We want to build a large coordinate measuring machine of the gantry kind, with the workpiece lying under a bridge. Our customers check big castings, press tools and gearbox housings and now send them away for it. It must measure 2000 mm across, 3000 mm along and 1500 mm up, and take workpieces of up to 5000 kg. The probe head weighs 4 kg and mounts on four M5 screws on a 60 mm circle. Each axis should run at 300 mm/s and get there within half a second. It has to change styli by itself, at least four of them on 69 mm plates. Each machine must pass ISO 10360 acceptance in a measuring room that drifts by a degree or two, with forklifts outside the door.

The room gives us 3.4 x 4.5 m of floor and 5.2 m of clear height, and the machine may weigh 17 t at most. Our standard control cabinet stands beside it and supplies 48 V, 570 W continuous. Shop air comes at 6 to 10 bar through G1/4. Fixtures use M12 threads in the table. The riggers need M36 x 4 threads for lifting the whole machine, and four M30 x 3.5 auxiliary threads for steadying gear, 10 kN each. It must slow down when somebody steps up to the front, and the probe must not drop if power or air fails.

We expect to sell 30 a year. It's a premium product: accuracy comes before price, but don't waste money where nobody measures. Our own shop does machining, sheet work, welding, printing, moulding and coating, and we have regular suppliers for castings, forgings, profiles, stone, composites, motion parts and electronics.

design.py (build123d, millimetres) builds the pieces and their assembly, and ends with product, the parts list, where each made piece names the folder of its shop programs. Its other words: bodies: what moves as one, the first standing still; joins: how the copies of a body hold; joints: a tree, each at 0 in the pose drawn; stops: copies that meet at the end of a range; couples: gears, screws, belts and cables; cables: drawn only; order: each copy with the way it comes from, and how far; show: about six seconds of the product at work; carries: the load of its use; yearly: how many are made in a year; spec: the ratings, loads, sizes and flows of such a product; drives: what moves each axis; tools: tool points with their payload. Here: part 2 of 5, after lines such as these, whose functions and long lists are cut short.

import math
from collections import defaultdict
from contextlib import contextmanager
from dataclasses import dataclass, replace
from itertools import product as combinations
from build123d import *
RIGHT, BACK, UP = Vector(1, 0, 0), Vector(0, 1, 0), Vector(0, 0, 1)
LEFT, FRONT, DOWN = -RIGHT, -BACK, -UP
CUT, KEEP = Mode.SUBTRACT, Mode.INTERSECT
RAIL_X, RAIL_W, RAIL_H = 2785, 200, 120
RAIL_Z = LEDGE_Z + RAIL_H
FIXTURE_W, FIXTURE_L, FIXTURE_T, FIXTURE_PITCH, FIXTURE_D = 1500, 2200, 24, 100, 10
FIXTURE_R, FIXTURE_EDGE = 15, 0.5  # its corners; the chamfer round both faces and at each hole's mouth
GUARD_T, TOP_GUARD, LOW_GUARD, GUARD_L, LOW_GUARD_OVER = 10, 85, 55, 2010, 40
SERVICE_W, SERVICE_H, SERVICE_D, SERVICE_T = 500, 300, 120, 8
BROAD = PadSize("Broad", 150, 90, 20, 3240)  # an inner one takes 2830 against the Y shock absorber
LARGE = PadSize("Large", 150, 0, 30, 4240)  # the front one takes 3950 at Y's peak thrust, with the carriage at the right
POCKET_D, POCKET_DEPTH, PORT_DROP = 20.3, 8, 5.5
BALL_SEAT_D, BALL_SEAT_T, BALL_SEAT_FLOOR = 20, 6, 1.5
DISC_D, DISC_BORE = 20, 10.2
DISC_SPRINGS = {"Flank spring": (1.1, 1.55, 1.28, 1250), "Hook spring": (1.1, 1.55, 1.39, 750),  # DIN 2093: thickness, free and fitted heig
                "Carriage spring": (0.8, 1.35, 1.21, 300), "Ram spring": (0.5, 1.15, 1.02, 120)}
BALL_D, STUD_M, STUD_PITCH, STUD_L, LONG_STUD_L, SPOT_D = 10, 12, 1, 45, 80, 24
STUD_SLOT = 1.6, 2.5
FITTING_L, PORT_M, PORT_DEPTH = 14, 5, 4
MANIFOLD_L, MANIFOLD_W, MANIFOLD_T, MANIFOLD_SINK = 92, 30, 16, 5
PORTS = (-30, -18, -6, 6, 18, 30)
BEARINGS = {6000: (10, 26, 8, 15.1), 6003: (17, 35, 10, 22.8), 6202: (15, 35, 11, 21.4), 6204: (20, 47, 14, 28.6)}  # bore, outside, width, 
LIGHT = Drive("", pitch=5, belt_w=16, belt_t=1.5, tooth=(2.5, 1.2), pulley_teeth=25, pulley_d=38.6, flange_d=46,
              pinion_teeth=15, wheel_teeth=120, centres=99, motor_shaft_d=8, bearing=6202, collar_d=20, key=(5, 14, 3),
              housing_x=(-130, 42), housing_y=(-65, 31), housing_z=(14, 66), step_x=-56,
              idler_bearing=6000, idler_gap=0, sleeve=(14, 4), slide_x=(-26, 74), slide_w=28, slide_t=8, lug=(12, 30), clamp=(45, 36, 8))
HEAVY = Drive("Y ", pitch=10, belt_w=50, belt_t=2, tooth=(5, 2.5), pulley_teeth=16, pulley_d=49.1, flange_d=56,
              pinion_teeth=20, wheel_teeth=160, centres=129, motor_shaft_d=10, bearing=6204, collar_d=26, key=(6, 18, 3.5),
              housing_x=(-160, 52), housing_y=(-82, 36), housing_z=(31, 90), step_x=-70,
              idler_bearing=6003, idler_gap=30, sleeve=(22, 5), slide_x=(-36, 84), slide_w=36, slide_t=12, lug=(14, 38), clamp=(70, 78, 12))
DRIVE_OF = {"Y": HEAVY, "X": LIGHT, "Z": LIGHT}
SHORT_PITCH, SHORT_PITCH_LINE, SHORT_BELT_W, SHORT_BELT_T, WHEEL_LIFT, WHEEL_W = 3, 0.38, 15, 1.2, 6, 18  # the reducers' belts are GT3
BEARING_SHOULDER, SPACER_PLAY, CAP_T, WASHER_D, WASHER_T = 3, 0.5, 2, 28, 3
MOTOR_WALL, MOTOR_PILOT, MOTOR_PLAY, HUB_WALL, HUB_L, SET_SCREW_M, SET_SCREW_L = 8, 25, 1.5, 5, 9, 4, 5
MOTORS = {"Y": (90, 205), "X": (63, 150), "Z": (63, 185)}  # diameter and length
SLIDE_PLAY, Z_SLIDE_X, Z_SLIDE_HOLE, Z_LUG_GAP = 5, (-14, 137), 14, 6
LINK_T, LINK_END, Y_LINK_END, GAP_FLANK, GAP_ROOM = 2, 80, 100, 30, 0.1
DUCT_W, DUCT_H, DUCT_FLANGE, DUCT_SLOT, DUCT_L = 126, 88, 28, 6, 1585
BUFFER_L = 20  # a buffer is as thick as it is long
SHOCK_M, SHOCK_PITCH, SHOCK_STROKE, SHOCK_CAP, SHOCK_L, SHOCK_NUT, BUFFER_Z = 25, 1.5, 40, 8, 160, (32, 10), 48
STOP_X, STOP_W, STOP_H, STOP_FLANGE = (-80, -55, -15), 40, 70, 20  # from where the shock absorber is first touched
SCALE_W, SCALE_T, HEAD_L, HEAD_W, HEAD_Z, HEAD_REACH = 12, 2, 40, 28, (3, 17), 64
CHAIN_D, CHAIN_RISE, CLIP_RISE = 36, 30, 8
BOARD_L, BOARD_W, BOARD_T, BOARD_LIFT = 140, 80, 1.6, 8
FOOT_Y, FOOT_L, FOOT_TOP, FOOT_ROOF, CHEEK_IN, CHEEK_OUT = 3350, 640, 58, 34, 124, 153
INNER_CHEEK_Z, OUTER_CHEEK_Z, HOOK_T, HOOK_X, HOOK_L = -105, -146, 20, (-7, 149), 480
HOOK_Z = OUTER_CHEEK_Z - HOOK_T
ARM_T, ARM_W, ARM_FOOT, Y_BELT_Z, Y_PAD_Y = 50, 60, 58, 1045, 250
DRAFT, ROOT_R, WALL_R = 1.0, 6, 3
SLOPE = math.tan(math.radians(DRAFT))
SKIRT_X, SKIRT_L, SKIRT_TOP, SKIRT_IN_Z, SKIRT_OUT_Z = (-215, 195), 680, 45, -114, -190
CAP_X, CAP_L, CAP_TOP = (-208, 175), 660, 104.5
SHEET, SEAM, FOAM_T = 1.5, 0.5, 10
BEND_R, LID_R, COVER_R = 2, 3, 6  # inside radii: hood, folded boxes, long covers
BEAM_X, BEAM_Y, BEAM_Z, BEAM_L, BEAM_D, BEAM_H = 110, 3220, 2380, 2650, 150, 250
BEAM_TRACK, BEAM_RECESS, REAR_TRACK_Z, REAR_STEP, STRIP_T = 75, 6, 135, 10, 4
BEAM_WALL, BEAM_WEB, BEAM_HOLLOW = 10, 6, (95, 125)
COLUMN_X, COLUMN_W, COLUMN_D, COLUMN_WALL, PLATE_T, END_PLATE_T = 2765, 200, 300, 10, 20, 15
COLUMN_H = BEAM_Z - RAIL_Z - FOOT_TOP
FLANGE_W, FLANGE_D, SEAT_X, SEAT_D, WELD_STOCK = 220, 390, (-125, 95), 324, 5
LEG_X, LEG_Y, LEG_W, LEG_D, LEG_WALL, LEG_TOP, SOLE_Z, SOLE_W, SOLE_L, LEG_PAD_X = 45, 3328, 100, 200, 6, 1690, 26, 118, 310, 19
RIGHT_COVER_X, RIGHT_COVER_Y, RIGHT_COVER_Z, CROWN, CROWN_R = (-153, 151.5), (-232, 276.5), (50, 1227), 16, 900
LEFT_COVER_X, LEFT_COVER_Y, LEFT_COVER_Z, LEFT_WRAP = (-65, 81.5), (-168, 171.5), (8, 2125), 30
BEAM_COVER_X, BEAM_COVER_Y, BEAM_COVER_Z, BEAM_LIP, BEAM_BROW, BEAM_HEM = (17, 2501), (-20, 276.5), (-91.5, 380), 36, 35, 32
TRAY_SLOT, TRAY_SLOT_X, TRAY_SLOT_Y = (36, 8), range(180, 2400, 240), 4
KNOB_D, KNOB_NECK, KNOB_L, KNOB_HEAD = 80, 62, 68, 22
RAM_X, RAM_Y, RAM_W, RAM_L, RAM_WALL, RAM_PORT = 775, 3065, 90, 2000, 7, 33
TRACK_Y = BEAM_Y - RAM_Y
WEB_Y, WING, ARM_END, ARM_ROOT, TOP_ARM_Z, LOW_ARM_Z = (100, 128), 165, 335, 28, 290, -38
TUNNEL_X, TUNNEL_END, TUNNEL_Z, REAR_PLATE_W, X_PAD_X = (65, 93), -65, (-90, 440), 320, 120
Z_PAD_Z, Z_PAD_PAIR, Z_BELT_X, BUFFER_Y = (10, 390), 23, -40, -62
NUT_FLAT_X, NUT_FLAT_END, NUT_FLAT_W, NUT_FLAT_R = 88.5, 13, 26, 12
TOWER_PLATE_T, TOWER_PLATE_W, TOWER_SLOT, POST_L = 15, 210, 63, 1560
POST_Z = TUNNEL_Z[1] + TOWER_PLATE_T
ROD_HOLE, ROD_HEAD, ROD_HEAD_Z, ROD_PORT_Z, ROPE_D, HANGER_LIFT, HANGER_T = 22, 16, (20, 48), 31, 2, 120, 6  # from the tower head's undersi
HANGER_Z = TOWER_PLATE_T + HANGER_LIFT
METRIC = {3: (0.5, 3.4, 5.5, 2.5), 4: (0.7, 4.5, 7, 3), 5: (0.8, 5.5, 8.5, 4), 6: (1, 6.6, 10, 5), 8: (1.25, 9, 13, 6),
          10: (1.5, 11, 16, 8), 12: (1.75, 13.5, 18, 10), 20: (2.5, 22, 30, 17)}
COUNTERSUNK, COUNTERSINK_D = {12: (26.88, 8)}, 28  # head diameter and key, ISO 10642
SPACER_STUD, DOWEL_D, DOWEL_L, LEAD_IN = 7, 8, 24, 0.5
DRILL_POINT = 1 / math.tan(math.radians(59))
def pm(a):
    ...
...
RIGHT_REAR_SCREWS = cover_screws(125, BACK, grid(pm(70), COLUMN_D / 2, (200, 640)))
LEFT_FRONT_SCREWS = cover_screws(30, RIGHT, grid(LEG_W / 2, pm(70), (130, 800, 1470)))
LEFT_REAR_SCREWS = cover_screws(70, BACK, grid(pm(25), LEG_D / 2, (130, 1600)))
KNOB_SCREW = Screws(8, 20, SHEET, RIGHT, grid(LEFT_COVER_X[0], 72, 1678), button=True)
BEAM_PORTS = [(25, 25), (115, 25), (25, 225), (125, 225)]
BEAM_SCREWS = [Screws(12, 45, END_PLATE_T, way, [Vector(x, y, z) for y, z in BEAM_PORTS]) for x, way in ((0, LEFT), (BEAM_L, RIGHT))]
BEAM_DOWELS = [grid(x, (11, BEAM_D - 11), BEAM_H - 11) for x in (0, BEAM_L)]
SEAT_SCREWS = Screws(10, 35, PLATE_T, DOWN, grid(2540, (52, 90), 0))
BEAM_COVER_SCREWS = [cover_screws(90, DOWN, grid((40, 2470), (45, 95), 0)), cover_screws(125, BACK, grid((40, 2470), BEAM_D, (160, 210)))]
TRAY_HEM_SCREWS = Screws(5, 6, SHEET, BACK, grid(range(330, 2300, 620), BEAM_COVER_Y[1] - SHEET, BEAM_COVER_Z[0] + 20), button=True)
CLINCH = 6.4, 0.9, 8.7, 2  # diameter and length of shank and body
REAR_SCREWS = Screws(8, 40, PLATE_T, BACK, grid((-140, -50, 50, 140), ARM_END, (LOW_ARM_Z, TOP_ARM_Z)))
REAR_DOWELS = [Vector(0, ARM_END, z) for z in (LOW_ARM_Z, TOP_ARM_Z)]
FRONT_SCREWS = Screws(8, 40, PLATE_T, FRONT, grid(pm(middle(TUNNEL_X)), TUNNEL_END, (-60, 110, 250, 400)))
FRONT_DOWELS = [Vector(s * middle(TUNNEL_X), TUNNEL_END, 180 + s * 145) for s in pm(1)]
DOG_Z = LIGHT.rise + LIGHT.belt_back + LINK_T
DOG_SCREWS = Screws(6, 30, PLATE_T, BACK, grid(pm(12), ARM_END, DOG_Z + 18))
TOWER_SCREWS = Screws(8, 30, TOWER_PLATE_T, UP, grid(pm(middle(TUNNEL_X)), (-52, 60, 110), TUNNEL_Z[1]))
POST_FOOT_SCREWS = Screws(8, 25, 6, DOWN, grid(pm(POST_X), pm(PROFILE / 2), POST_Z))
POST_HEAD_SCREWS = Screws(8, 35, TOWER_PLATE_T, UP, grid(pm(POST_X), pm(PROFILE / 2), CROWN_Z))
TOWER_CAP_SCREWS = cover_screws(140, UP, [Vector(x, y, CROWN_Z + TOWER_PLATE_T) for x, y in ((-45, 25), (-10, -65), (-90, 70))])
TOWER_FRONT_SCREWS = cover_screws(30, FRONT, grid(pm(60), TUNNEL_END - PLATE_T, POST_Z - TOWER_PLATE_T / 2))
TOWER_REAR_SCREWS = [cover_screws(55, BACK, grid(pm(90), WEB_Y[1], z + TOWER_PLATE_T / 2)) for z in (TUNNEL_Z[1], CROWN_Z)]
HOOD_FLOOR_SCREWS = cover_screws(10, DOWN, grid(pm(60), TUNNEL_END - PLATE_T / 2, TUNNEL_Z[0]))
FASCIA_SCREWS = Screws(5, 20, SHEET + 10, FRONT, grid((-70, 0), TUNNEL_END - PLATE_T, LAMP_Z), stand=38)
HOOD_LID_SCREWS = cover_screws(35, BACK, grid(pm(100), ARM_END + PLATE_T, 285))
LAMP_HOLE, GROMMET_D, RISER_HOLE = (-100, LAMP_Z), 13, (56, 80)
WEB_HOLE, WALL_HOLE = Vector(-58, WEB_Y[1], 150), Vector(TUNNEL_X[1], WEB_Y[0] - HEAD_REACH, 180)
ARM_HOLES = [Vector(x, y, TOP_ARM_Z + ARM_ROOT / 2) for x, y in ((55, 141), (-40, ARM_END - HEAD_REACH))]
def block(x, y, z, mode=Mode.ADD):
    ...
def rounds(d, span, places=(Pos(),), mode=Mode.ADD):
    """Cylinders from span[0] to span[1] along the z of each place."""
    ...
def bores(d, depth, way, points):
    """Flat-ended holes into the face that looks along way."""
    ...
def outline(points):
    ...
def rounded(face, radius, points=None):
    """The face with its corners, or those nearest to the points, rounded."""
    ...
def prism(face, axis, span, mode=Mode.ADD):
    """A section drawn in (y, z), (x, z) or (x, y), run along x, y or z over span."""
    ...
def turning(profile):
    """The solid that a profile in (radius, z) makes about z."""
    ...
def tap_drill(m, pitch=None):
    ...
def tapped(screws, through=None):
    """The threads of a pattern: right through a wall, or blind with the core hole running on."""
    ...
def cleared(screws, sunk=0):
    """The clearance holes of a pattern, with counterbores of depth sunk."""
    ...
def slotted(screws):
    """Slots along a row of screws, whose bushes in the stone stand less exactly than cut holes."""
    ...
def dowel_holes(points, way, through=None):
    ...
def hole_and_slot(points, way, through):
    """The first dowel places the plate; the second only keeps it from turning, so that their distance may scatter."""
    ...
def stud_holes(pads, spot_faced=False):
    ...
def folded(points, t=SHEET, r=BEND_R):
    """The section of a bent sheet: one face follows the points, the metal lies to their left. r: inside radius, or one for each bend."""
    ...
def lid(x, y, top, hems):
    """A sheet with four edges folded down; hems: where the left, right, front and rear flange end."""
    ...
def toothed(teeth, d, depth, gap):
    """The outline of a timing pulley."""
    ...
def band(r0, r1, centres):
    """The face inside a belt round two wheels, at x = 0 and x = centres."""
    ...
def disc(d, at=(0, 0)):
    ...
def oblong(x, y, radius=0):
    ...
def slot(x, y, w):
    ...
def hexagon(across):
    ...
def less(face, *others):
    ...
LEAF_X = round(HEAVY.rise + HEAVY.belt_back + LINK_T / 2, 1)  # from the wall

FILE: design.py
def make_drive_guard():
    """Closes the Y drive's pulleys in; the belt enters from its duct, and the motor stands out below"""
    front, floor, r = DRIVE_GUARD_Y[0], DRIVE_GUARD_Z[0], MOTORS["Y"][0] / 2 + 4
    motor = DRIVES["Y"].position.Y + HEAVY.centres
    with BuildPart() as guard:
        lid(DRIVE_GUARD_Y, DRIVE_GUARD_Z, DRIVE_GUARD_SCREWS.stand + SHEET, [1] * 4)
        prism(oblong([Y_BELT_Z + s for s in pm(HEAVY.belt_w / 2 + 3)], (-10, HEAVY.rise + HEAVY.belt_back + 3), 3), "x", (front, front + SHEET), CUT)
        prism(oblong((motor - r, motor + r), (-r, HEAVY.rise + r), r - 4), "y", (floor, floor + SHEET), CUT)
        cleared(DRIVE_GUARD_SCREWS.at(DRIVE_GUARD.inverse()))
    return guard.part


def make_belt_cover():
    """With the roof it makes a duct round both runs of the Y belt; only the link's leaf passes, through a slot too narrow for a finger"""
    half = DUCT_H / 2
    with BuildPart() as cover:
        prism(folded([(LEAF_X + DUCT_SLOT / 2, half), (DUCT_W, half), (DUCT_W, -half), (0, -half), (0, -half - DUCT_FLANGE)]), "y", (0, DUCT_L))
        slotted(COVER_SCREWS)
    return cover.part


def make_belt_roof():
    half = DUCT_H / 2
    with BuildPart() as roof:
        prism(folded([(0, half + DUCT_FLANGE), (0, half), (LEAF_X - DUCT_SLOT / 2, half)]), "y", (0, DUCT_L))
        slotted(ROOF_SCREWS)
    return roof.part


def make_service_plate():
    with BuildPart() as plate:
        prism(oblong(pm(SERVICE_W / 2), pm(SERVICE_H / 2), 6), "z", (0, SERVICE_T))
        cleared(SERVICE_FEET)
        for screws in (SERVICE_COVER_SCREWS, AIR_UNIT_SCREWS, PLUG_SCREWS, BOARD_FEET.at(within(SERVICE, BOARDS["base"]))):
            tapped(screws, SERVICE_T)
    return plate.part


def make_service_cover():
    top, half = SERVICE_T + SERVICE_D + SHEET, SERVICE_H / 2 + 4
    with BuildPart() as cover:
        lid(pm(SERVICE_W / 2 + 4), pm(half), top, (50, 1, 100, 1))  # open below and at one side, for the leads
        cleared(SERVICE_COVER_SCREWS)
    return cover.part


def make_air_unit():
    """Filter, regulator with gauge, air-saving valve and pressure switch, sold joined."""
    with BuildPart() as unit:
        block((30, 210), (40, 100), (SERVICE_T, SERVICE_T + AIR_UNIT_SCREWS.grip))
        block((50, 190), (45, 95), (SERVICE_T, 70))
        rounds(40, (0, 110), [frame((x, 45, 42), FRONT) for x in (165, 120)])
        rounds(40, (70, 92), [Pos(120, 70, 0)])
        block((55, 90), (0, 45), (20, 60))
        block((190, 212), (20, 62), (39, 61))
        bores(G_QUARTER[0], INLET_DEPTH, FRONT, [AIR_INLET])  # G1/4, ISO 228
        cleared(AIR_UNIT_SCREWS)
    return unit.part


def make_main_plug():
    with BuildPart() as plug:
        block((-208, -92), (PLUG_Y - PLUG_D / 2, PLUG_Y + PLUG_D / 2), (SERVICE_T, SERVICE_T + PLUG_SCREWS.grip))
        block((-190, -110), (PLUG_Y - 40, PLUG_Y + PLUG_D / 2), (SERVICE_T, 55))
        block((-185, -115), (PLUG_Y - 40, PLUG_Y - 25), (16, 48), CUT)  # the hood comes from below, with nothing in its way
        cleared(PLUG_SCREWS)
    return plug.part


FIXTURE_XS, FIXTURE_YS = ([FIXTURE_PITCH * (k + 0.5) - size / 2 for k in range(size // FIXTURE_PITCH)] for size in (FIXTURE_W, FIXTURE_L))
FIXTURE_THREADS = grid(FIXTURE_XS[1::3], FIXTURE_YS[::3], FIXTURE_T)
FIXTURE_DOWELS = [p for p in grid(FIXTURE_XS, FIXTURE_YS, FIXTURE_T) if p not in FIXTURE_THREADS]


def fixture_outline():
    return oblong(pm(FIXTURE_W / 2), pm(FIXTURE_L / 2), FIXTURE_R)


def make_fixture_plate():
    with BuildPart() as plate:
        prism(fixture_outline(), "z", (0, FIXTURE_T))
        chamfer(plate.faces().filter_by(Axis.Z).edges(), FIXTURE_EDGE)
        with Locations(*FIXTURE_THREADS, *FIXTURE_DOWELS):  # 10 H7 for locating pins; M10 for clamps at every third
            CounterSinkHole(FIXTURE_D / 2, FIXTURE_D / 2 + FIXTURE_EDGE, FIXTURE_T, 90)
        with Locations(*FIXTURE_SCREWS.frames(FIXTURE_T)):
            CounterSinkHole(METRIC[FIXTURE_SCREWS.m][1] / 2, COUNTERSINK_D / 2, FIXTURE_T, 90)
    return plate.part


def edge_guard(leg):
    """A foam angle; its inside corner lies on the stone's edge."""
    t = GUARD_T
    section = outline([(0, 0), (leg - t, 0), (leg - t, t), (-t, t), (-t, t - leg), (0, t - leg)])
    with BuildPart() as guard:
        prism(rounded(rounded(section, t, [(-t, t)]), 4, [(leg - t, t), (-t, t - leg)]), "x", (0, GUARD_L))
    return guard.part


def make_upper_edge_guard():
    return edge_guard(TOP_GUARD)


def make_lower_edge_guard():
    return edge_guard(LOW_GUARD + GUARD_T)


def make_temperature_sensor():
    with BuildPart() as sensor:
        add(turning([(0, 0), (24, 0), (24, 12), (12, 22), (0, 22)]))
    return sensor.part


# ---------------------------------------------------------------- air bearings
def pad_port(size):
    return frame((size.length / 2 - 1, 0, size.t - PORT_DROP), RIGHT, BACK)


def make_pad(size):
    """Bought finished, with its porous face lapped flat to 1 micron. The face and the passages behind it are drawn as one with the body"""
    with BuildPart() as pad:
        prism(oblong(pm(size.length / 2), pm(size.width / 2), 5) if size.width else disc(size.length), "z", (0, size.t))
        chamfer(pad.faces().sort_by(Axis.Z)[-1].edges(), LEAD_IN)
        bores(POCKET_D, POCKET_DEPTH, UP, [(0, 0, size.t)])
        rounds(10, (0, 2), [pad_port(size)], CUT)  # spot face for the fitting
        rounds(PORT_M, (-PORT_DEPTH - 1.5, 0), [pad_port(size)], CUT)
    return pad.part


BALL_RISE = BALL_SEAT_FLOOR + BALL_D / 2 * math.hypot(1, DRILL_POINT)  # from the seat's underside to the ball's centre


def make_ball_seat():
    """Hardened; the stud's ball bears on its cone with 1500 MPa at the most, and it spreads that over the pad's pocket."""
    r, socket = BALL_SEAT_D / 2, BALL_D / 2 + 0.1
    with BuildPart() as seat:
        add(turning([(0, 0), (r, 0), (r, BALL_SEAT_T - LEAD_IN), (r - LEAD_IN, BALL_SEAT_T), (socket, BALL_SEAT_T),
                     (socket, BALL_SEAT_FLOOR + socket * DRILL_POINT), (0, BALL_SEAT_FLOOR)]))
    return seat.part


def make_disc_spring(name):
    t, _, height, _ = DISC_SPRINGS[name]
    with BuildPart() as spring:
        add(turning([(DISC_BORE / 2, height - t), (DISC_D / 2, 0), (DISC_D / 2, t), (DISC_BORE / 2, height)]))
    return spring.part


def ball_stud(length, stock=0):
    """stock: what is ground off the ball."""
    r, major = BALL_D / 2 + stock, STUD_M / 2
    with BuildPart() as stud:
        add(turning([(0, 0), (r, 0), (r, 4), (major, 5), (major, length - 1), (major - 1, length), (0, length)]))
        Sphere(r)
        block(pm(major), pm(STUD_SLOT[0] / 2), (length - STUD_SLOT[1], length), CUT)  # screwdriver slot
    return stud.part


def make_ball_stud():
    return ball_stud(STUD_L)


def make_long_ball_stud():
    return ball_stud(LONG_STUD_L)


def make_fitting(hose):
    with BuildPart() as fitting:
        rounds(PORT_M, (-PORT_DEPTH, 0))
        prism(hexagon(hose + 3.5), "z", (0, 4))
        rounds(hose + 3.4, (4, FITTING_L))
        rounds(hose + 0.1, (4, FITTING_L), mode=CUT)
        rounds(2.5, (-PORT_DEPTH, 4), mode=CUT)
    return fitting.part


MANIFOLD_PORTS = [frame((x, s * MANIFOLD_W / 2, MANIFOLD_T / 2), BACK * s, RIGHT) for s in pm(1) for x in PORTS]
MANIFOLD_PLUG = frame((MANIFOLD_L / 2, 0, MANIFOLD_T / 2), RIGHT)


def make_manifold():
    core = tap_drill(PORT_M)
    with BuildPart() as manifold:
        block(pm(MANIFOLD_L / 2), pm(MANIFOLD_W / 2), (0, MANIFOLD_T))
        ends = [MANIFOLD_PLUG, Rot(0, 0, 180) * MANIFOLD_PLUG]
        rounds(core, (-MANIFOLD_L, 0), ends[:1], CUT)  # gallery
        rounds(core, (-MANIFOLD_W, 0), MANIFOLD_PORTS[:len(PORTS)], CUT)
        rounds(PORT_M, (-7, 0), MANIFOLD_PORTS + ends, CUT)
        cleared(MANIFOLD_FEET, sunk=MANIFOLD_SINK)  # the heads lie under its face, which the ram passes at 4 mm
    return manifold.part


# ---------------------------------------------------------------- belt drives, in a light size for X and Z and a heavy one for Y
def motor_at(d):
    return Pos(-d.centres, 0, 0)


def drive_housing(d):
    r, (low, top), seat = BEARINGS[d.bearing][1] / 2, d.housing_z, d.bearing_z[0]
    with BuildPart() as housing:
        block(d.housing_x, d.housing_y, d.housing_z)
        block((d.housing_x[0], d.step_x), d.housing_y, (low, d.motor_face), CUT)
        add(turning([(0, low), (r - 2.5, low), (r - 2.5, seat), (r, seat), (r, top - LEAD_IN), (r + LEAD_IN, top), (0, top)]), mode=CUT)  # H7
        rounds(MOTOR_PILOT + 2 * MOTOR_PLAY, (d.motor_face, top), [motor_at(d)], CUT)
        for p in MOTOR_SCREWS[d].at(motor_at(d)).points:  # the motor slides, to tension the short belt
            prism(slot((p.X - MOTOR_PLAY, p.X + MOTOR_PLAY), p.Y, METRIC[MOTOR_SCREWS[d].m][1]), "z", (d.motor_face, top), CUT)
        cleared(DRIVE_FEET[d])
        tapped(CAP_SCREWS[d])
    return housing.part


def make_drive_housing():
    return drive_housing(LIGHT)


def make_y_drive_housing():
    return drive_housing(HEAVY)


def bearing_cap(d):
    with BuildPart() as cap:
        prism(less(oblong(pm(d.cap_w / 2), pm(d.cap_w / 2), 6), disc(BEARINGS[d.bearing][1] - 4)), "z", (d.top, d.top + CAP_T))
        cleared(CAP_SCREWS[d])
    return cap.part


def make_bearing_cap():
    return bearing_cap(LIGHT)


def make_y_bearing_cap():
    return bearing_cap(HEAVY)


def bearing_spacer(d):
    """Holds the inner rings of the shaft's two bearings apart."""
    return make_ring(d.shaft_d + SPACER_PLAY, d.collar_d, d.spacer_l)


def make_bearing_spacer():
    return bearing_spacer(LIGHT)


def make_y_bearing_spacer():
    return bearing_spacer(HEAVY)


def outer_spacer(d):
    """Holds their outer rings apart, between the housing's shoulder and the cap."""
    seat = BEARINGS[d.bearing][1]
    return make_ring(seat - 5, seat - SPACER_PLAY, d.spacer_l)


def make_outer_spacer():
    return outer_spacer(LIGHT)


def make_y_outer_spacer():
    return outer_spacer(HEAVY)


def make_shaft_washer():
    return make_ring(METRIC[6][1], WASHER_D, WASHER_T)


def key_outline(d, z):
    """DIN 6885, on the floor of its keyway."""
    w, length, sink = d.key
    return frame((d.shaft_d / 2 - sink, 0, 0), RIGHT, UP) * slot((z - (length - w) / 2, z + (length - w) / 2), 0, w)


def drive_shaft(d):
    """The bearings' seat is k6; their inner rings and the spacer are also clamped between the collar and the wheel's hub."""
    r, slip, collar, (low, high) = d.shaft_d / 2 + 0.005, d.shaft_d / 2 - 0.01, d.collar_d / 2, (s.points[0].Z for s in SHAFT_SCREWS[d])
    with BuildPart() as shaft:
        add(turning([(0, low), (slip - LEAD_IN, low), (slip, low + LEAD_IN), (slip, d.pulley_w / 2), (collar, d.pulley_w / 2), (collar, d.bearing_z[0]),
                     (r, d.bearing_z[0]), (r, d.top - 1), (slip, d.top), (slip, high - LEAD_IN), (slip - LEAD_IN, high), (0, high)]))
        for z in d.key_z:
            extrude(key_outline(d, z), d.key[2], dir=RIGHT, mode=CUT)
        for screws in SHAFT_SCREWS[d]:
            tapped(screws)
    return shaft.part


def make_drive_shaft():
    return drive_shaft(LIGHT)


def make_y_drive_shaft():
    return drive_shaft(HEAVY)


def make_key(d):
    with BuildPart() as key:
        extrude(key_outline(d, 0), d.key[0], dir=RIGHT)
    return key.part


def keyed_bore(d, span):
    w, _, sink = d.key
    rounds(d.shaft_d, span, mode=CUT)
    block((0, d.shaft_d / 2 + w - sink + 0.3), pm(w / 2), span, CUT)


def make_belt_pulley(d):
    with BuildPart() as pulley:
        prism(toothed(d.pulley_teeth, d.pulley_d, d.tooth[1] - 0.1, 0.6 * d.pitch), "z", pm(d.pulley_w / 2))
        for s in pm(1):
            rounds(d.flange_d, (s * (d.belt_w / 2 + 1), s * (d.belt_w / 2 + 2)))
        keyed_bore(d, pm(d.pulley_w / 2))
    return pulley.part


def outside_d(teeth):
    """Of a reducer's pulley."""
    return round(teeth * SHORT_PITCH / math.pi - 2 * SHORT_PITCH_LINE, 1)


def make_reducer_wheel(d):
    (low, high), outside = d.wheel_z, outside_d(d.wheel_teeth)
    with BuildPart() as wheel:
        prism(toothed(d.wheel_teeth, outside, 1.2, 2), "z", d.wheel_z)
        rounds(outside - 12, (low + 6, high), mode=CUT)
        rounds(d.collar_d + 10, d.wheel_z)
        rounds(d.collar_d + 0.5, (d.top, low))
        keyed_bore(d, (d.top, high))
    return wheel.part


def make_motor_pinion(d):
    (low, high), outside, hub = d.wheel_z, outside_d(d.pinion_teeth), d.motor_shaft_d + 2 * HUB_WALL
    with BuildPart() as pinion:
        prism(toothed(d.pinion_teeth, outside, 1.2, 2), "z", d.wheel_z)
        for z in (low, high - 1):
            rounds(outside + 4, (z, z + 1))
        rounds(hub, (low - HUB_L, low))
        rounds(d.motor_shaft_d + 0.02, (low - HUB_L, high), mode=CUT)
        rounds(SET_SCREW_M, (-SET_SCREW_L - d.motor_flat, hub), [SET_SCREW[d]], CUT)
    return pinion.part


def motor_end(axis):
    """The middle of the encoder's cap, in the drive's frame."""
    d = DRIVE_OF[axis]
    return point(motor_at(d), (0, 0, d.motor_face - MOTORS[axis][1]))


def make_motor(axis):
    """The case, with the encoder's cap at its rear; the Z motor has its brake between the two."""
    d, r, rear = DRIVE_OF[axis], MOTORS[axis][0] / 2, motor_end(axis).Z
    face = d.motor_face
    with BuildPart() as motor:
        add(turning([(0, rear), (26, rear), (28, rear + 2), (28, rear + 25), (r - 2, rear + 25), (r, rear + 27), (r, face),
                     (MOTOR_PILOT / 2 - 0.02, face), (MOTOR_PILOT / 2 - 0.02, face + 3), (0, face + 3)]))
        rounds(d.motor_shaft_d + 0.05, (rear + 30, face + 3), mode=CUT)
        rounds(r + 1, (rear + 70, face - 20), mode=CUT)
        tapped(MOTOR_SCREWS[d])
    return motor.part


def make_rotor(axis):
    d, r, rear = DRIVE_OF[axis], MOTORS[axis][0] / 2, motor_end(axis).Z
    with BuildPart() as rotor:
        rounds(d.motor_shaft_d, (rear + 31, d.wheel_z[1]))
        rounds(r, (rear + 70.1, d.motor_face - 20.1))
        block((-d.motor_shaft_d, -d.motor_flat), pm(d.motor_shaft_d), (d.wheel_z[0] - HUB_L + 1, d.wheel_z[1]), CUT)  # flat for the set screw
    return rotor.part


def make_reducer_belt(d):
    """Its teeth are left off"""
    inner, outer = (band(outside_d(d.wheel_teeth) / 2 + t, outside_d(d.pinion_teeth) / 2 + t, d.centres) for t in (0, SHORT_BELT_T))
    with BuildPart() as belt:
        prism(less(outer, inner).rotate(Axis.Z, 180), "z", [middle(d.wheel_z) + s for s in pm(SHORT_BELT_W / 2)])
    return belt.part


def belt_centres(axis):
    return round((DRIVES[axis].position - IDLERS[axis].position).length, 1)


def make_axis_belt(axis):
    """Its teeth are left off"""
    d = DRIVE_OF[axis]
    inner, outer = (band(r, r, belt_centres(axis)) for r in (d.pulley_d / 2, d.belt_back))
    with BuildPart() as belt:
        prism(less(outer, inner), "z", pm(d.belt_w / 2))
    return belt.part


def idler_rim(d):
    """The outside of an idler wheel, from below to above."""
    side, edge, flange, r = d.belt_w / 2 + 0.5, d.belt_w / 2 + 2.5, d.flange_d / 2, d.pulley_d / 2
    return [(flange, -edge), (flange, -side), (r, -side), (r, side), (flange, side), (flange, edge)]


def idler_seat(d, floor):
    """A bearing's seat, from the wheel's upper face down to its shoulder; M7, for an outer ring that turns."""
    edge, r = idler_rim(d)[-1][1], BEARINGS[d.idler_bearing][1] / 2
    return [(r + LEAD_IN, edge), (r - 0.006, edge - LEAD_IN), (r - 0.006, floor), (r - 2, floor)]


def make_idler_wheel():
    rim, seat = idler_rim(LIGHT), idler_seat(LIGHT, -LIGHT.idler_half)
    with BuildPart() as wheel:
        add(turning([*rim, *seat, (seat[-1][0], rim[0][1])]))
    return wheel.part


def make_y_idler_wheel():
    seat = idler_seat(HEAVY, HEAVY.idler_gap / 2)
    with BuildPart() as wheel:
        add(turning([*idler_rim(HEAVY), *seat, *((r, -z) for r, z in seat[::-1])]))
    return wheel.part


def idler_sleeve(d):
    r, hole, collar = BEARINGS[d.idler_bearing][0] / 2 - 0.005, METRIC[AXLE_SCREW[d].m][1] / 2, d.sleeve[0] / 2
    low, top = d.idler_gap / 2 + 0.2, -d.slide_z[1]
    with BuildPart() as sleeve:
        add(turning([(hole, low), (r - 0.3, low), (r, low + 0.3), (r, d.idler_half), (collar, d.idler_half), (collar, top), (hole, top)]))
    return sleeve.part


def make_idler_sleeve():
    return idler_sleeve(LIGHT)


def make_y_idler_sleeve():
    return idler_sleeve(HEAVY)


def make_y_idler_spacer():
    return make_ring(METRIC[AXLE_SCREW[HEAVY].m][1], HEAVY.sleeve[0], HEAVY.idler_gap)


def idler_slide(d):
    slots = [slot((p.X - SLIDE_PLAY, p.X + SLIDE_PLAY), 0, METRIC[SLIDE_FEET[d].m][1]) for p in SLIDE_FEET[d].points]
    with BuildPart() as slide:
        prism(less(oblong(d.slide_x, pm(d.slide_w / 2), 3), *slots), "z", d.slide_z)
        tapped(AXLE_SCREW[d], d.slide_t)
        tapped(replace(TENSION_SCREW[d], length=TENSION_SCREW[d].length + SLIDE_PLAY))
    return slide.part


def make_idler_slide():
    return idler_slide(LIGHT)


def make_y_idler_slide():
    return idler_slide(HEAVY)


def make_z_idler_slide():
    """Reaches up past the carriage's top arm, where it is pushed from above and locked from behind the web, with the ram in place."""
    with BuildPart() as slide:
        prism(oblong(Z_SLIDE_X, pm(LIGHT.slide_w / 2), 3), "z", LIGHT.slide_z)
        tapped(AXLE_SCREW[LIGHT], LIGHT.slide_t)
        tapped(Z_SLIDE_SCREWS, LIGHT.slide_t)
    return slide.part


def lug_block(d, x, feet):
    block((x - d.lug[0] / 2, x + d.lug[0] / 2), pm(d.lug[1] / 2), d.slide_z)
    cleared(feet)


def tension_lug(d):
    with BuildPart() as lug:
        lug_block(d, LUG_X[d], LUG_FEET[d])
        cleared(TENSION_SCREW[d])
    return lug.part


def make_tension_lug():
    return tension_lug(LIGHT)


def make_y_tension_lug():
    return tension_lug(HEAVY)


def make_z_tension_lug():
    with BuildPart() as lug:
        lug_block(LIGHT, Z_LUG_X, Z_LUG_FEET)
        tapped(Z_TENSION_SCREW, LIGHT.lug[0])
    return lug.part


def make_belt_link():
    """A leaf that is stiff along the belt and soft across it, so that the belt pulls but doesn't steer."""
    length, w, _ = LIGHT.clamp
    with BuildPart() as link:
        prism(less(oblong((-length / 2, LINK_END), pm(w / 2), 3), *(slot((28, 44), y, 18) for y in pm(w / 2))), "z", (0, LINK_T))
        cleared(CLAMP_SCREWS[LIGHT])
        cleared(LINK_SCREWS[LIGHT])
    return link.part


def make_y_belt_link():
    """A leaf that hangs from the drive arm through the duct's slot."""
    length, w, _ = HEAVY.clamp
    with BuildPart() as link:
        prism(oblong(pm(length / 2), (-w / 2, Y_LINK_END), 3), "z", (0, LINK_T))
        cleared(CLAMP_SCREWS[HEAVY])
        cleared(LINK_SCREWS[HEAVY])
    return link.part


def tooth_gaps(d):
    """The two ends of each gap's floor; it is full width right across the belt's bed."""
    half = round(d.clamp[0] / d.pitch) // 2
    return [grid(k * d.pitch, pm(d.belt_w / 2 + 0.25), -d.belt_t - d.tooth[1] - GAP_ROOM) for k in range(-half, half + 1)]

def belt_clamp(d):
    """Its gaps take the AT profile: the tooth's tip on the floor's width, and flanks 5 degrees wider than the tooth's."""
    length, w, t = d.clamp
    with BuildPart() as clamp:
        block(pm(length / 2), pm(w / 2), (-t, 0))
        block(pm(length / 2), pm(d.belt_w / 2 + 0.25), (-d.belt_t, 0), CUT)
        for start, end in tooth_gaps(d):
            floor = frame((start.X, 0, start.Z), UP, BACK) * slot((start.Y, end.Y), 0, d.tooth[0])
            extrude(floor, -start.Z, dir=UP, taper=-GAP_FLANK, mode=CUT)
        tapped(CLAMP_SCREWS[d], t)
    return clamp.part


def make_belt_clamp():
    return belt_clamp(LIGHT)


def make_y_belt_clamp():
    return belt_clamp(HEAVY)


def make_stop_block():
    """The moving part runs over its flange while it pushes the shock absorber in."""
    back, upright, toe = STOP_X
    with BuildPart() as stop:
        prism(oblong((back, toe), pm(STOP_W / 2), 2), "z", (0, STOP_H))
        block((upright, toe), pm(STOP_W / 2), (STOP_FLANGE, STOP_H), CUT)
        rounds(SHOCK_M, (back, upright), [SHOCK], CUT)  # M25 x 1.5
        cleared(STOP_FEET)
    return stop.part


def make_buffer():
    with BuildPart() as buffer:
        add(turning(rounded(oblong((0, BUFFER_L / 2), (0, BUFFER_L)), 3, [(BUFFER_L / 2, BUFFER_L)])))
        rounds(6, (-8, 0))
    return buffer.part


def make_large_buffer():
    """A shock absorber, whose stroke lies beyond the axis's range. From 300 mm/s it stops the bridge with 540 N, the carriage with 140 N.
    Its rod is drawn as one with its body"""
    body = -SHOCK_CAP - SHOCK_STROKE
    with BuildPart() as buffer:
        add(turning([(0, 0), (6, 0), (8, -2), (8, -SHOCK_CAP), (3, -SHOCK_CAP), (3, body), (SHOCK_M / 2, body), (SHOCK_M / 2, -SHOCK_L),
                     (7, -SHOCK_L), (7, -SHOCK_L - 8), (0, -SHOCK_L - 8)]))
    return buffer.part


def scale_span(axis):
    """Where the scale lies along its read head's x; on X and Y it runs on over the shock absorbers' stroke."""
    over = 30 if axis == "Z" else SHOCK_STROKE + 10
    return RANGES[axis][0] - over, RANGES[axis][1] + over


def make_scale(axis):
    with BuildPart() as scale_bar:
        block(scale_span(axis), pm(SCALE_W / 2), (0, SCALE_T))
    return scale_bar.part


def make_read_head():
    with BuildPart() as head:
        prism(oblong(pm(HEAD_L / 2), HEAD_Z, 2), "y", pm(HEAD_W / 2))
        cleared(HEAD_FEET)
    return head.part


def make_head_block():
    with BuildPart() as part:
        block(pm(HEAD_L / 2), (HEAD_W / 2, HEAD_REACH), HEAD_Z)
        cleared(HEAD_FEET)
    return part.part


CHAIN_END_THREADS = Screws(5, 13, 0, DOWN, grid(0, pm(21), 0))


def make_chain_end():
    top = CHAIN_RISE + CHAIN_D / 2 + 4
    with BuildPart() as end:
        prism(less(rounded(oblong(pm(27), (0, top)), 26, [(-27, top), (27, top)]), disc(CHAIN_D + 0.5, (0, CHAIN_RISE))), "x", pm(15))
        tapped(CHAIN_END_THREADS)
    return end.part


def make_cable_clip():
    with BuildPart() as clip:
        prism(less(oblong(pm(15), (0, 2 * CLIP_RISE), 2), oblong(pm(11), (CLIP_RISE - 3.5, CLIP_RISE + 3.5), 3)), "x", pm(6))
    return clip.part


def make_cable_saddle():
    with BuildPart() as saddle:
        add(make_cable_clip())
        block(pm(6), (0, 29), (0, SADDLE_SCREW.grip))
        cleared(SADDLE_SCREW)
    return saddle.part


def make_junction_board():
    with BuildPart() as board:
        block(pm(BOARD_L / 2), pm(BOARD_W / 2), (0, BOARD_T))
        bores(3.2, BOARD_T, DOWN, BOARD_FEET.points)
    return board.part


# ---------------------------------------------------------------- drive foot
def foot_casting(stock=0, short=INNER_CHEEK_Z):
    """A saddle over the rail, drawn from its top face. stock: what is milled off the top and the outer cheek's end; short: where the inner cheek ends."""
    top, low = FOOT_TOP + stock, OUTER_CHEEK_Z - stock
    outer, inner = (lambda z: CHEEK_OUT - (FOOT_TOP - z) * SLOPE), (lambda z: CHEEK_IN + (FOOT_ROOF - z) * SLOPE)
    section = outline([(-outer(top), top), (-outer(short), short), (-inner(short), short), (-CHEEK_IN, FOOT_ROOF),
                       (CHEEK_IN, FOOT_ROOF), (inner(low), low), (outer(low), low), (outer(top), top)])
    ends = [(FOOT_L / 2 - (FOOT_TOP - z) * SLOPE, z) for z in (low, top)]
    with BuildPart() as casting:
        prism(rounded(section, ROOT_R, [(x, FOOT_ROOF) for x in pm(CHEEK_IN)]), "y", pm(FOOT_L))
        prism(outline(ends + [(-y, z) for y, z in ends[::-1]]), "x", pm(FOOT_L), KEEP)
    return casting.part


def make_drive_foot():
    column, roof = within(FOOT, COLUMN), FOOT_TOP - FOOT_ROOF
    with BuildPart() as foot:
        add(foot_casting())
        stud_holes([p for p in FOOT_PADS if p.size is LARGE])
        stud_holes([p for p in FOOT_PADS if p.size is BROAD], spot_faced=True)
        tapped(COLUMN_SCREWS.at(column), roof)
        dowel_holes([point(column, p) for p in COLUMN_DOWELS], UP)
        tapped(HOOK_SCREWS)
        dowel_holes(HOOK_DOWELS, DOWN)
        tapped(FOOT_CAP_SCREWS)
        tapped(MANIFOLD_FEET.at(within(FOOT, MANIFOLDS["Y"])))
        bores(18, roof, UP, FOOT_HOSE_HOLES)
        bores(14, CHEEK_OUT - CHEEK_IN + 1, RIGHT, [FOOT_INLET])
    return foot.part


def make_hook_plate():
    with BuildPart() as hook:
        prism(oblong(HOOK_X, pm(HOOK_L / 2), 6), "z", (HOOK_Z, OUTER_CHEEK_Z))
        stud_holes(HOOK_PADS)
        cleared(HOOK_SCREWS)
        hole_and_slot(HOOK_DOWELS, UP, HOOK_T)
        cleared(ARM_SCREWS)
        tapped(HEAD_FEET.at(within(FOOT, HEADS["Y"])), HOOK_T)
    return hook.part


def make_drive_arm():
    with BuildPart() as arm:
        block((ARM_X, ARM_X + ARM_T), pm(ARM_W / 2), (Y_BELT_Z + ARM_FOOT - RAIL_Z, HOOK_Z))
        tapped(ARM_SCREWS)
        tapped(LINK_SCREWS[HEAVY].at(within(FOOT, LINKS["Y"])))
        cleared(CHAIN_SCREWS["arm"].at(FOOT.inverse()))
    return arm.part


def make_foot_skirt():
    notch = outline([(-RAIL_W / 2 - 4, 4), (RAIL_W / 2 + 4, 4), (RAIL_W / 2 + 4, SKIRT_OUT_Z), (SKIRT_X[0], SKIRT_OUT_Z), (SKIRT_X[0], SKIRT_IN_Z), (-RAIL_W / 2 - 4, SKIRT_IN_Z)])
    with BuildPart() as skirt:
        lid(SKIRT_X, pm(SKIRT_L / 2), SKIRT_TOP, (SKIRT_IN_Z, SKIRT_OUT_Z, SKIRT_OUT_Z, SKIRT_OUT_Z))
        prism(notch, "y", pm(SKIRT_L), CUT)  # the rail runs through
        prism(oblong((-CHEEK_OUT - 5, CAP_X[1] - 4), pm(FOOT_L / 2 + 3), 3), "z", (0, SKIRT_TOP), CUT)
    return skirt.part


def make_foot_cap():
    with BuildPart() as cap:
        lid(CAP_X, pm(CAP_L / 2), CAP_TOP, [SKIRT_TOP] * 4)
        prism(oblong((-155, 120), (-255, 205), 10), "z", (FOOT_TOP, CAP_TOP), CUT)
        cleared(FOOT_CAP_SCREWS)
    return cap.part


# ---------------------------------------------------------------- legs: welded steel, stress-relieved, then milled on their joint faces
def box_tube(w, d, wall, span):
    prism(less(oblong(pm(w / 2), pm(d / 2), 2 * wall), oblong(pm(w / 2 - wall), pm(d / 2 - wall), wall)), "z", span)


def make_column_flange():
    stud_at = point(within(COLUMN, FOOT), (0, -Y_PAD_Y, 0))
    notch = oblong((stud_at.X - 15, stud_at.X + 15), (stud_at.Y - 40, stud_at.Y + 15), 14)  # for the front pad's lock nut
    with BuildPart() as flange:
        prism(less(oblong(pm(FLANGE_W / 2), pm(FLANGE_D / 2), 10), oblong(pm(70), pm(130), 20), notch), "z", (0, PLATE_T))
        cleared(COLUMN_SCREWS)
        hole_and_slot(COLUMN_DOWELS, DOWN, PLATE_T)
    return flange.part


def make_column():
    with BuildPart() as column:
        box_tube(COLUMN_W, COLUMN_D, COLUMN_WALL, (PLATE_T, COLUMN_H - PLATE_T))
        for screws in (RIGHT_FRONT_SCREWS, RIGHT_REAR_SCREWS, BOARD_FEET.at(within(COLUMN, BOARDS["bridge"]))):
            tapped(screws, COLUMN_WALL)
        bores(16, COLUMN_WALL, BACK, [COLUMN_HOLE])
    return column.part


def make_beam_seat():
    """The end plate stands on a land that keeps the plate's full thickness; beam and drive lie on the milled face round it."""
    plan, end = oblong(SEAT_X, pm(SEAT_D / 2), 10), point(within(COLUMN, BEAM), (BEAM_L, BEAM_D, 0))
    with BuildPart() as seat:
        prism(plan, "z", (COLUMN_H - PLATE_T, COLUMN_H + WELD_STOCK))
        block((SEAT_X[0], end.X + 1), pm(SEAT_D / 2), (COLUMN_H, COLUMN_H + WELD_STOCK), CUT)
        block(SEAT_X, (end.Y + 10, SEAT_D / 2), (COLUMN_H, COLUMN_H + WELD_STOCK), CUT)
        tapped(DRIVE_FEET[LIGHT].at(within(COLUMN, DRIVES["X"])), PLATE_T)
        cleared(SEAT_SCREWS.at(within(COLUMN, BEAM)))
        bores(24, PLATE_T + WELD_STOCK, UP, [SEAT_HOLE + UP * WELD_STOCK])
    return seat.part


def end_plate(end, y, z, *openings):
    screws = BEAM_SCREWS[end]
    x = screws.points[0].X
    with BuildPart() as plate:
        prism(less(oblong(y, z, 4), disc(30, BEAM_HOLLOW), *openings), "x", sorted((x, x + screws.way.X * END_PLATE_T)))
        cleared(screws)
        hole_and_slot(BEAM_DOWELS[end], -screws.way, END_PLATE_T)
    return plate.part


def make_right_end_plate():
    return end_plate(1, (-20, BEAM_D), (WELD_STOCK, BEAM_H))


def make_left_end_plate():
    """The X belt's tension screw is put in and turned through its hole of 16."""
    key = TENSION_SCREW[LIGHT].at(within(BEAM, IDLERS["X"])).points[0]
    return end_plate(0, (0, 172), (-200, BEAM_H), disc(16, (key.Y, key.Z)))


def make_leg_sole():
    with BuildPart() as sole:
        prism(less(oblong(pm(SOLE_W / 2), pm(SOLE_L / 2), 10), disc(40, (LEG_PAD_X, 0))), "z", (SOLE_Z, SOLE_Z + PLATE_T))
        stud_holes(LEG_PADS)
    return sole.part


def make_leg_tube():
    with BuildPart() as tube:
        box_tube(LEG_W, LEG_D, LEG_WALL, (SOLE_Z + PLATE_T, LEG_TOP))
        tapped(LEFT_FRONT_SCREWS, LEG_WALL)
        tapped(LEFT_REAR_SCREWS, LEG_WALL)
    return tube.part


# ---------------------------------------------------------------- beam
# The beam's tracks have a plain anodic coat of 25 microns for a hard one, whose bath takes nothing over 2000 long
def beam_section(stock=0):
    """Two tracks in front, one behind, one each above and below; two webs brace the box. stock: what is finished off the tracks."""
    front, rear, low, high, step, w = -stock, BEAM_D + stock, -stock, BEAM_H + stock, BEAM_D - REAR_STEP, BEAM_WALL
    skin = outline([(front, low), (step, low), (step, REAR_TRACK_Z), (rear, REAR_TRACK_Z), (rear, high), (front, high), (front, BEAM_H - BEAM_TRACK),
                    (BEAM_RECESS, BEAM_H - BEAM_TRACK), (BEAM_RECESS, BEAM_TRACK), (front, BEAM_TRACK)])
    room = outline([(w + 4, w + 4), (step - w, w + 4), (step - w, REAR_TRACK_Z + w), (BEAM_D - w - 2, REAR_TRACK_Z + w), (BEAM_D - w - 2, BEAM_H - w), (w + 4, BEAM_H - w)])
    apex = Vector(w, BEAM_H / 2)
    webs = [Pos(apex) * oblong((0, (end - apex).length), pm(BEAM_WEB / 2)).rotate(Axis.Z, math.degrees(math.atan2((end - apex).Y, (end - apex).X)))
            for end in (Vector(BEAM_PORTS[1]), Vector(BEAM_PORTS[3]))]
    bosses = [oblong((y - 16, y + 16), (z - 16, z + 16)) for y, z in BEAM_PORTS]
    voids = [rounded(void, 1.5) for void in room.cut(*webs, *bosses).faces()]
    return less(skin, *voids, *(disc(tap_drill(12), port) for port in BEAM_PORTS))


def make_beam():
    with BuildPart() as beam:
        prism(beam_section(), "x", (0, BEAM_L))
        for screws, points in zip(BEAM_SCREWS, BEAM_DOWELS):
            tapped(screws, screws.depth)
            dowel_holes(points, screws.way)
        for screws in (SLIDE_FEET[LIGHT], LUG_FEET[LIGHT]):
            tapped(screws.at(within(BEAM, IDLERS["X"])), BEAM_WALL)
        for stop in X_STOPS:
            tapped(STOP_FEET.at(within(BEAM, stop)), BEAM_WALL)
        for screws in (SEAT_SCREWS, *BEAM_COVER_SCREWS):
            tapped(screws, BEAM_WALL + 4)
    return beam.part


def make_beam_strip():
    """Covers the face between the tracks."""
    with BuildPart() as strip:
        block((0, BEAM_L), (BEAM_RECESS - STRIP_T, BEAM_RECESS), (BEAM_TRACK + SEAM, BEAM_H - BEAM_TRACK - SEAM))
    return strip.part


# ---------------------------------------------------------------- bridge covers
RIGHT_SEAM_Y = -BEAM_D / 2 - 4


def right_leg_plan():
    (x0, x1), (y0, y1) = RIGHT_COVER_X, RIGHT_COVER_Y
    return [(x0, RIGHT_SEAM_Y), (x0, y0), (middle(RIGHT_COVER_X), y0 - CROWN), (x1, y0), (x1, y1)]


def make_right_front_cover():
    with BuildPart() as cover:
        prism(folded(right_leg_plan(), r=(COVER_R, CROWN_R, COVER_R)), "z", RIGHT_COVER_Z)
        cleared(RIGHT_FRONT_SCREWS)
    return cover.part


def make_right_rear_cover():
    (x0, x1), y1, beam_z = RIGHT_COVER_X, RIGHT_COVER_Y[1], COLUMN_H
    with BuildPart() as cover:
        prism(folded([(x1 - SHEET - SEAM, y1), (x0, y1), (x0, RIGHT_SEAM_Y + SEAM)], r=COVER_R), "z", RIGHT_COVER_Z)
        prism(oblong((RIGHT_SEAM_Y - 20, 190), (beam_z - 85, beam_z + BEAM_H + 4), 5), "x", (x0, x0 + SHEET), CUT)  # beam, belt and leads pass
        cleared(RIGHT_REAR_SCREWS)
    return cover.part


def make_right_leg_lid():
    with BuildPart() as part:
        plan = right_leg_plan()[1:] + [(RIGHT_COVER_X[0], RIGHT_COVER_Y[1])]
        prism(rounded(rounded(outline(plan), CROWN_R + SHEET, plan[1:2]), COVER_R + SHEET, [plan[k] for k in (0, 2, 4)]), "z", (RIGHT_COVER_Z[1], RIGHT_COVER_Z[1] + SHEET))
    return part.part


def make_right_leg_lining():
    x = RIGHT_COVER_X[0] + SHEET
    with BuildPart() as lining:
        block((x, x + FOAM_T), (RIGHT_SEAM_Y + 5, RIGHT_COVER_Y[1] - 8), (RIGHT_COVER_Z[0] + 5, COLUMN_H - 90))
    return lining.part


def make_left_front_cover():
    (x0, x1), (y0, y1), beam = LEFT_COVER_X, LEFT_COVER_Y, within(LEG, BEAM).position
    with BuildPart() as cover:
        prism(folded([(x0, y0 + LEFT_WRAP), (x0, y0), (x1, y0), (x1, y1)], r=COVER_R), "z", LEFT_COVER_Z)
        prism(oblong((beam.Y - 4, y1 + 20), (beam.Z - 4, beam.Z + BEAM_H + 4), 3), "x", (x1 - SHEET, x1), CUT)  # the beam passes
        cleared(LEFT_FRONT_SCREWS)
    return cover.part


def make_left_rear_cover():
    (x0, x1), (y0, y1) = LEFT_COVER_X, LEFT_COVER_Y
    with BuildPart() as cover:
        prism(folded([(x1 - SHEET - SEAM, y1), (x0, y1), (x0, y0 + LEFT_WRAP + SEAM)], r=COVER_R), "z", LEFT_COVER_Z)
        cleared(LEFT_REAR_SCREWS)
        cleared(KNOB_SCREW)
    return cover.part


def make_left_leg_lid():
    (x0, x1), (y0, y1), top = LEFT_COVER_X, LEFT_COVER_Y, LEFT_COVER_Z[1]
    with BuildPart() as part:
        prism(rounded(oblong(LEFT_COVER_X, LEFT_COVER_Y), COVER_R + SHEET, [(x0, y0), (x1, y0), (x0, y1)]), "z", (top, top + SHEET))
    return part.part


def make_left_leg_lining():
    x = LEFT_COVER_X[0] + SHEET
    with BuildPart() as lining:
        block((x, x + FOAM_T), (LEFT_COVER_Y[0] + LEFT_WRAP + 5, LEFT_COVER_Y[1] - 8), (60, 1640))
    return lining.part


def make_side_knob():
    """A black knob on the left leg's outer face, screwed on from inside."""
    with BuildPart() as knob:
        add(turning([(0, 0), (KNOB_NECK / 2, 0), (KNOB_NECK / 2, KNOB_HEAD + 9 - KNOB_L), (KNOB_D / 2, KNOB_HEAD - KNOB_L),
                     (KNOB_D / 2, 2 - KNOB_L), (KNOB_D / 2 - 2, -KNOB_L), (0, -KNOB_L)]))
        tapped(replace(KNOB_SCREW, way=UP, points=grid(0, 0, 0)))
    return knob.part


def make_beam_tray():
    """Closes the beam from below and carries the X chain; its rear hem is screwed to the beam cover, which keeps it from sagging."""
    y0, y1, z0 = BEAM_COVER_Y[0], BEAM_COVER_Y[1] - SHEET, BEAM_COVER_Z[0]
    with BuildPart() as tray:
        prism(folded([(y0, z0 + BEAM_LIP), (y0, z0), (y1, z0), (y1, z0 + BEAM_HEM)], r=COVER_R), "x", BEAM_COVER_X)
        for screws in (BEAM_COVER_SCREWS[0], CHAIN_SCREWS["beam"].at(BEAM.inverse())):
            cleared(screws)
        bores(CLINCH[0], SHEET, BACK, TRAY_HEM_SCREWS.points)
        for x in TRAY_SLOT_X:  # vents, behind the front lip
            prism(slot([x + s for s in pm((TRAY_SLOT[0] - TRAY_SLOT[1]) / 2)], TRAY_SLOT_Y, TRAY_SLOT[1]), "z", (z0, z0 + SHEET), CUT)
    return tray.part


def make_beam_cover():
    y1, (z0, z1) = BEAM_COVER_Y[1], BEAM_COVER_Z
    with BuildPart() as cover:
        prism(folded([(y1, z0), (y1, z1), (y1 - BEAM_BROW, z1)], r=COVER_R), "x", BEAM_COVER_X)
        cleared(BEAM_COVER_SCREWS[1])
        cleared(TRAY_HEM_SCREWS)
    return cover.part


def make_beam_lining():
    y = BEAM_COVER_Y[1] - SHEET
    with BuildPart() as lining:
        block((BEAM_COVER_X[0] + 2, BEAM_COVER_X[1] - 2), (y - FOAM_T, y), (BEAM_COVER_Z[0] + BEAM_HEM + 2, BEAM_COVER_Z[1] - 62))
        rounds(18, (0, BEAM_COVER_SCREWS[1].stand), BEAM_COVER_SCREWS[1].frames(), CUT)
    return lining.part


# ---------------------------------------------------------------- carriage
def root_fillet(corner, along, across):
    """The section that fills an inside corner whose sides run along and across."""
    p, a, b = Vector(corner), Vector(along) * 2 * WALL_R, Vector(across) * 2 * WALL_R
    return rounded(outline([p + a, p, p + b, p + b - a / 4, p - a / 4 - b / 4, p + a - b / 4]), WALL_R, [p])


def carriage_casting(stock=0):
    """A web with two arms round the beam and two walls round the ram, drawn from the web's front. stock: what is milled off their ends and the top."""
    (front, rear), end, nose = WEB_Y, ARM_END + stock, TUNNEL_END - stock
    lean = lambda y: abs(y - front) * SLOPE
    top, low, root = TOP_ARM_Z + ARM_ROOT / 2, LOW_ARM_Z - ARM_ROOT / 2, ARM_ROOT
    jaws = outline([(front, low), (end, low + lean(end)), (end, low + root - lean(end)), (rear, low + root - lean(rear)),
                    (rear, top - root + lean(rear)), (end, top - root + lean(end)), (end, top - lean(end)), (front, top)])
    inner, outer = TUNNEL_X
    side = [(inner, front), (inner + lean(nose), nose), (outer - lean(nose), nose), (outer, front), (outer - lean(rear), rear)]
    tunnel = outline(side + [(-x, y) for x, y in side[::-1]])
    heights = [(y, TUNNEL_Z[0] + lean(y)) for y in (nose, front, rear)] + [(y, TUNNEL_Z[1] + (stock + lean(nose) - lean(y) if stock else 0)) for y in (rear, front, nose)]
    with BuildPart() as arms:
        prism(rounded(jaws, ROOT_R, [(rear, low + root), (rear, top - root)]), "x", pm(WING))
        prism(outline([(-WING, front), (WING, front), (WING - lean(end), end), (lean(end) - WING, end)]), "z", (low, top), KEEP)
    with BuildPart() as casting:
        prism(rounded(tunnel, WALL_R, [(x, front) for x in pm(inner)]), "z", (TUNNEL_Z[0], TUNNEL_Z[1] + 20))
        prism(outline(heights), "x", pm(WING), KEEP)
        add(arms.part)
        for s, z in zip(pm(1), (low, top)):
            prism(root_fillet((s * outer, front), (-s * SLOPE, -1), (s, 0)), "z", (low + 1, top - 1))  # wall to wing
            prism(root_fillet((rear, z - s * lean(rear)), (1, -s * SLOPE), (0, s)), "x", pm(outer - 2))  # arm to web
    return casting.part


NUT_FLATS = [Pos(s * (NUT_FLAT_X + 15), z) * oblong(pm(15), pm(NUT_FLAT_W / 2 + NUT_FLAT_R), NUT_FLAT_R) for s in pm(1) for z in Z_PAD_Z]


def make_carriage():
    web = WEB_Y[1] - WEB_Y[0]
    with BuildPart() as carriage:
        add(carriage_casting())
        stud_holes([p for p in X_PADS if p.place.position.Y == TRACK_Y] + Z_REAR_PADS + Z_SIDE_PADS)
        stud_holes([p for p in X_PADS if p.place.position.Y != TRACK_Y], spot_faced=True)
        for flat in NUT_FLATS:
            prism(flat, "y", (TUNNEL_END, NUT_FLAT_END), CUT)
        for screws in (REAR_SCREWS, FRONT_SCREWS, TOWER_SCREWS):
            tapped(screws)
        dowel_holes(REAR_DOWELS, BACK)
        dowel_holes(FRONT_DOWELS, FRONT)
        for screws, place in ((Z_LUG_FEET, IDLERS["Z"]), (HEAD_FEET, HEADS["Z"]), (MANIFOLD_FEET, MANIFOLDS["X"])):
            tapped(screws.at(within(CARRIAGE, place)))
        bores(11, web, BACK, [WEB_HOLE])
        bores(13, web, RIGHT, [WALL_HOLE])
        bores(Z_SLIDE_HOLE, web, FRONT, Z_SLIDE_SCREWS.at(within(CARRIAGE, IDLERS["Z"])).points)  # the Z idler's lock screws move 4 each way in these
        bores(13, ARM_ROOT + 6, UP, ARM_HOLES)
    return carriage.part


def make_rear_plate():
    with BuildPart() as plate:
        prism(oblong(pm(REAR_PLATE_W / 2), (LOW_ARM_Z - 11, TOP_ARM_Z + 11), 6), "y", (ARM_END, ARM_END + PLATE_T))
        stud_holes(REAR_PADS)
        for screws in (REAR_SCREWS, DOG_SCREWS, CHAIN_SCREWS["carriage"].at(CARRIAGE.inverse())):
            cleared(screws)
        hole_and_slot(REAR_DOWELS, FRONT, PLATE_T)
        tapped(HEAD_FEET.at(within(CARRIAGE, HEADS["X"])), PLATE_T)
        tapped(HOOD_LID_SCREWS)
    return plate.part


def make_front_plate():
    with BuildPart() as plate:
        prism(oblong(pm(TUNNEL_X[1] - 2), TUNNEL_Z, 6), "y", (TUNNEL_END - PLATE_T, TUNNEL_END))
        stud_holes(Z_FRONT_PADS)
        cleared(FRONT_SCREWS)
        hole_and_slot(FRONT_DOWELS, BACK, PLATE_T)
        tapped(MANIFOLD_FEET.at(within(CARRIAGE, MANIFOLDS["Z"])), PLATE_T)
        for screws in (FASCIA_SCREWS, HOOD_FLOOR_SCREWS, BOARD_FEET.at(within(CARRIAGE, BOARDS["carriage"]))):
            tapped(screws)
    return plate.part


def make_belt_dog():
    with BuildPart() as dog:
        block((-20, 20), (ARM_END - LIGHT.clamp[1] - 2, ARM_END), (DOG_Z, DOG_Z + 28))
        tapped(DOG_SCREWS)
        tapped(LINK_SCREWS[LIGHT].at(within(CARRIAGE, LINKS["X"])))
    return dog.part


def tower_plate_outline():
    return oblong(pm(TOWER_PLATE_W / 2), (TUNNEL_END - PLATE_T, WEB_Y[1]), 6)


def make_tower_base():
    with BuildPart() as base:
        prism(less(tower_plate_outline(), oblong(pm(TOWER_SLOT), (-RAM_W / 2 - 4, WEB_Y[1] + 20), 10)), "z", (TUNNEL_Z[1], POST_Z))
        cleared(TOWER_SCREWS)
        cleared(POST_FOOT_SCREWS, sunk=TOWER_PLATE_T - POST_FOOT_SCREWS.grip)
        tapped(TOWER_FRONT_SCREWS)
        tapped(TOWER_REAR_SCREWS[0])
        bores(6, TOWER_PLATE_T, UP, [(0, BUFFER_Y, POST_Z)])  # M6
    return base.part

def make_tower_head():
    to_head = within(TOWER_HEAD, CARRIAGE)
    with BuildPart() as head:
        prism(less(tower_plate_outline(), oblong((Z_BELT_X - 27, Z_BELT_X + 27), (Z_BELT_Y - 13, Z_BELT_Y + 13), 8)), "z", (0, TOWER_PLATE_T))
        cleared(POST_HEAD_SCREWS.at(to_head))
        tapped(TOWER_REAR_SCREWS[1].at(to_head))
        for screws in (DRIVE_FEET[LIGHT].at(within(TOWER_HEAD, DRIVES["Z"])), TOWER_CAP_SCREWS.at(to_head), REGULATOR_SCREWS, HANGER_SCREWS):
            tapped(screws, TOWER_PLATE_T)
        bores(6, TOWER_PLATE_T, DOWN, [(10, BUFFER_Y, 0)])  # M6
        bores(8.5, TOWER_PLATE_T, DOWN, [(*RISER_HOLE, 0)])
        bores(ROD_HOLE, TOWER_PLATE_T, DOWN, [(0, 0, 0)])  # the counterbalance's rod passes with 6 mm of room all round
    return head.part


def make_hanger_bar():
    with BuildPart() as bar:
        prism(oblong(pm(27), pm(11), 4), "z", (HANGER_Z, HANGER_Z + HANGER_T))
        cleared(HANGER_SCREWS)
        bores(8.5, HANGER_T, DOWN, [(0, 0, HANGER_Z)])
    return bar.part


ROPE_STUDS = Screws(5, 8, 0, UP, grid(0, 0, ROD_HEAD_Z[1])), Screws(8, 18, 0, DOWN, grid(0, 0, HANGER_Z))


def make_hanger_rope():
    """The rod hangs on it and finds the ram's line by itself: a tower that stands 1 mm off pulls the ram aside with 4 N."""
    low, high = ROPE_STUDS
    with BuildPart() as rope:
        rounds(ROPE_D, (ROD_HEAD_Z[1], HANGER_Z))
        for end, across in ((low, 7), (high, 11)):  # swaged ends
            z = end.points[0].Z
            rounds(end.m, (-end.length, 0), end.frames())
            prism(hexagon(across), "z", sorted((z, z + 12 * end.way.Z)))
    return rope.part
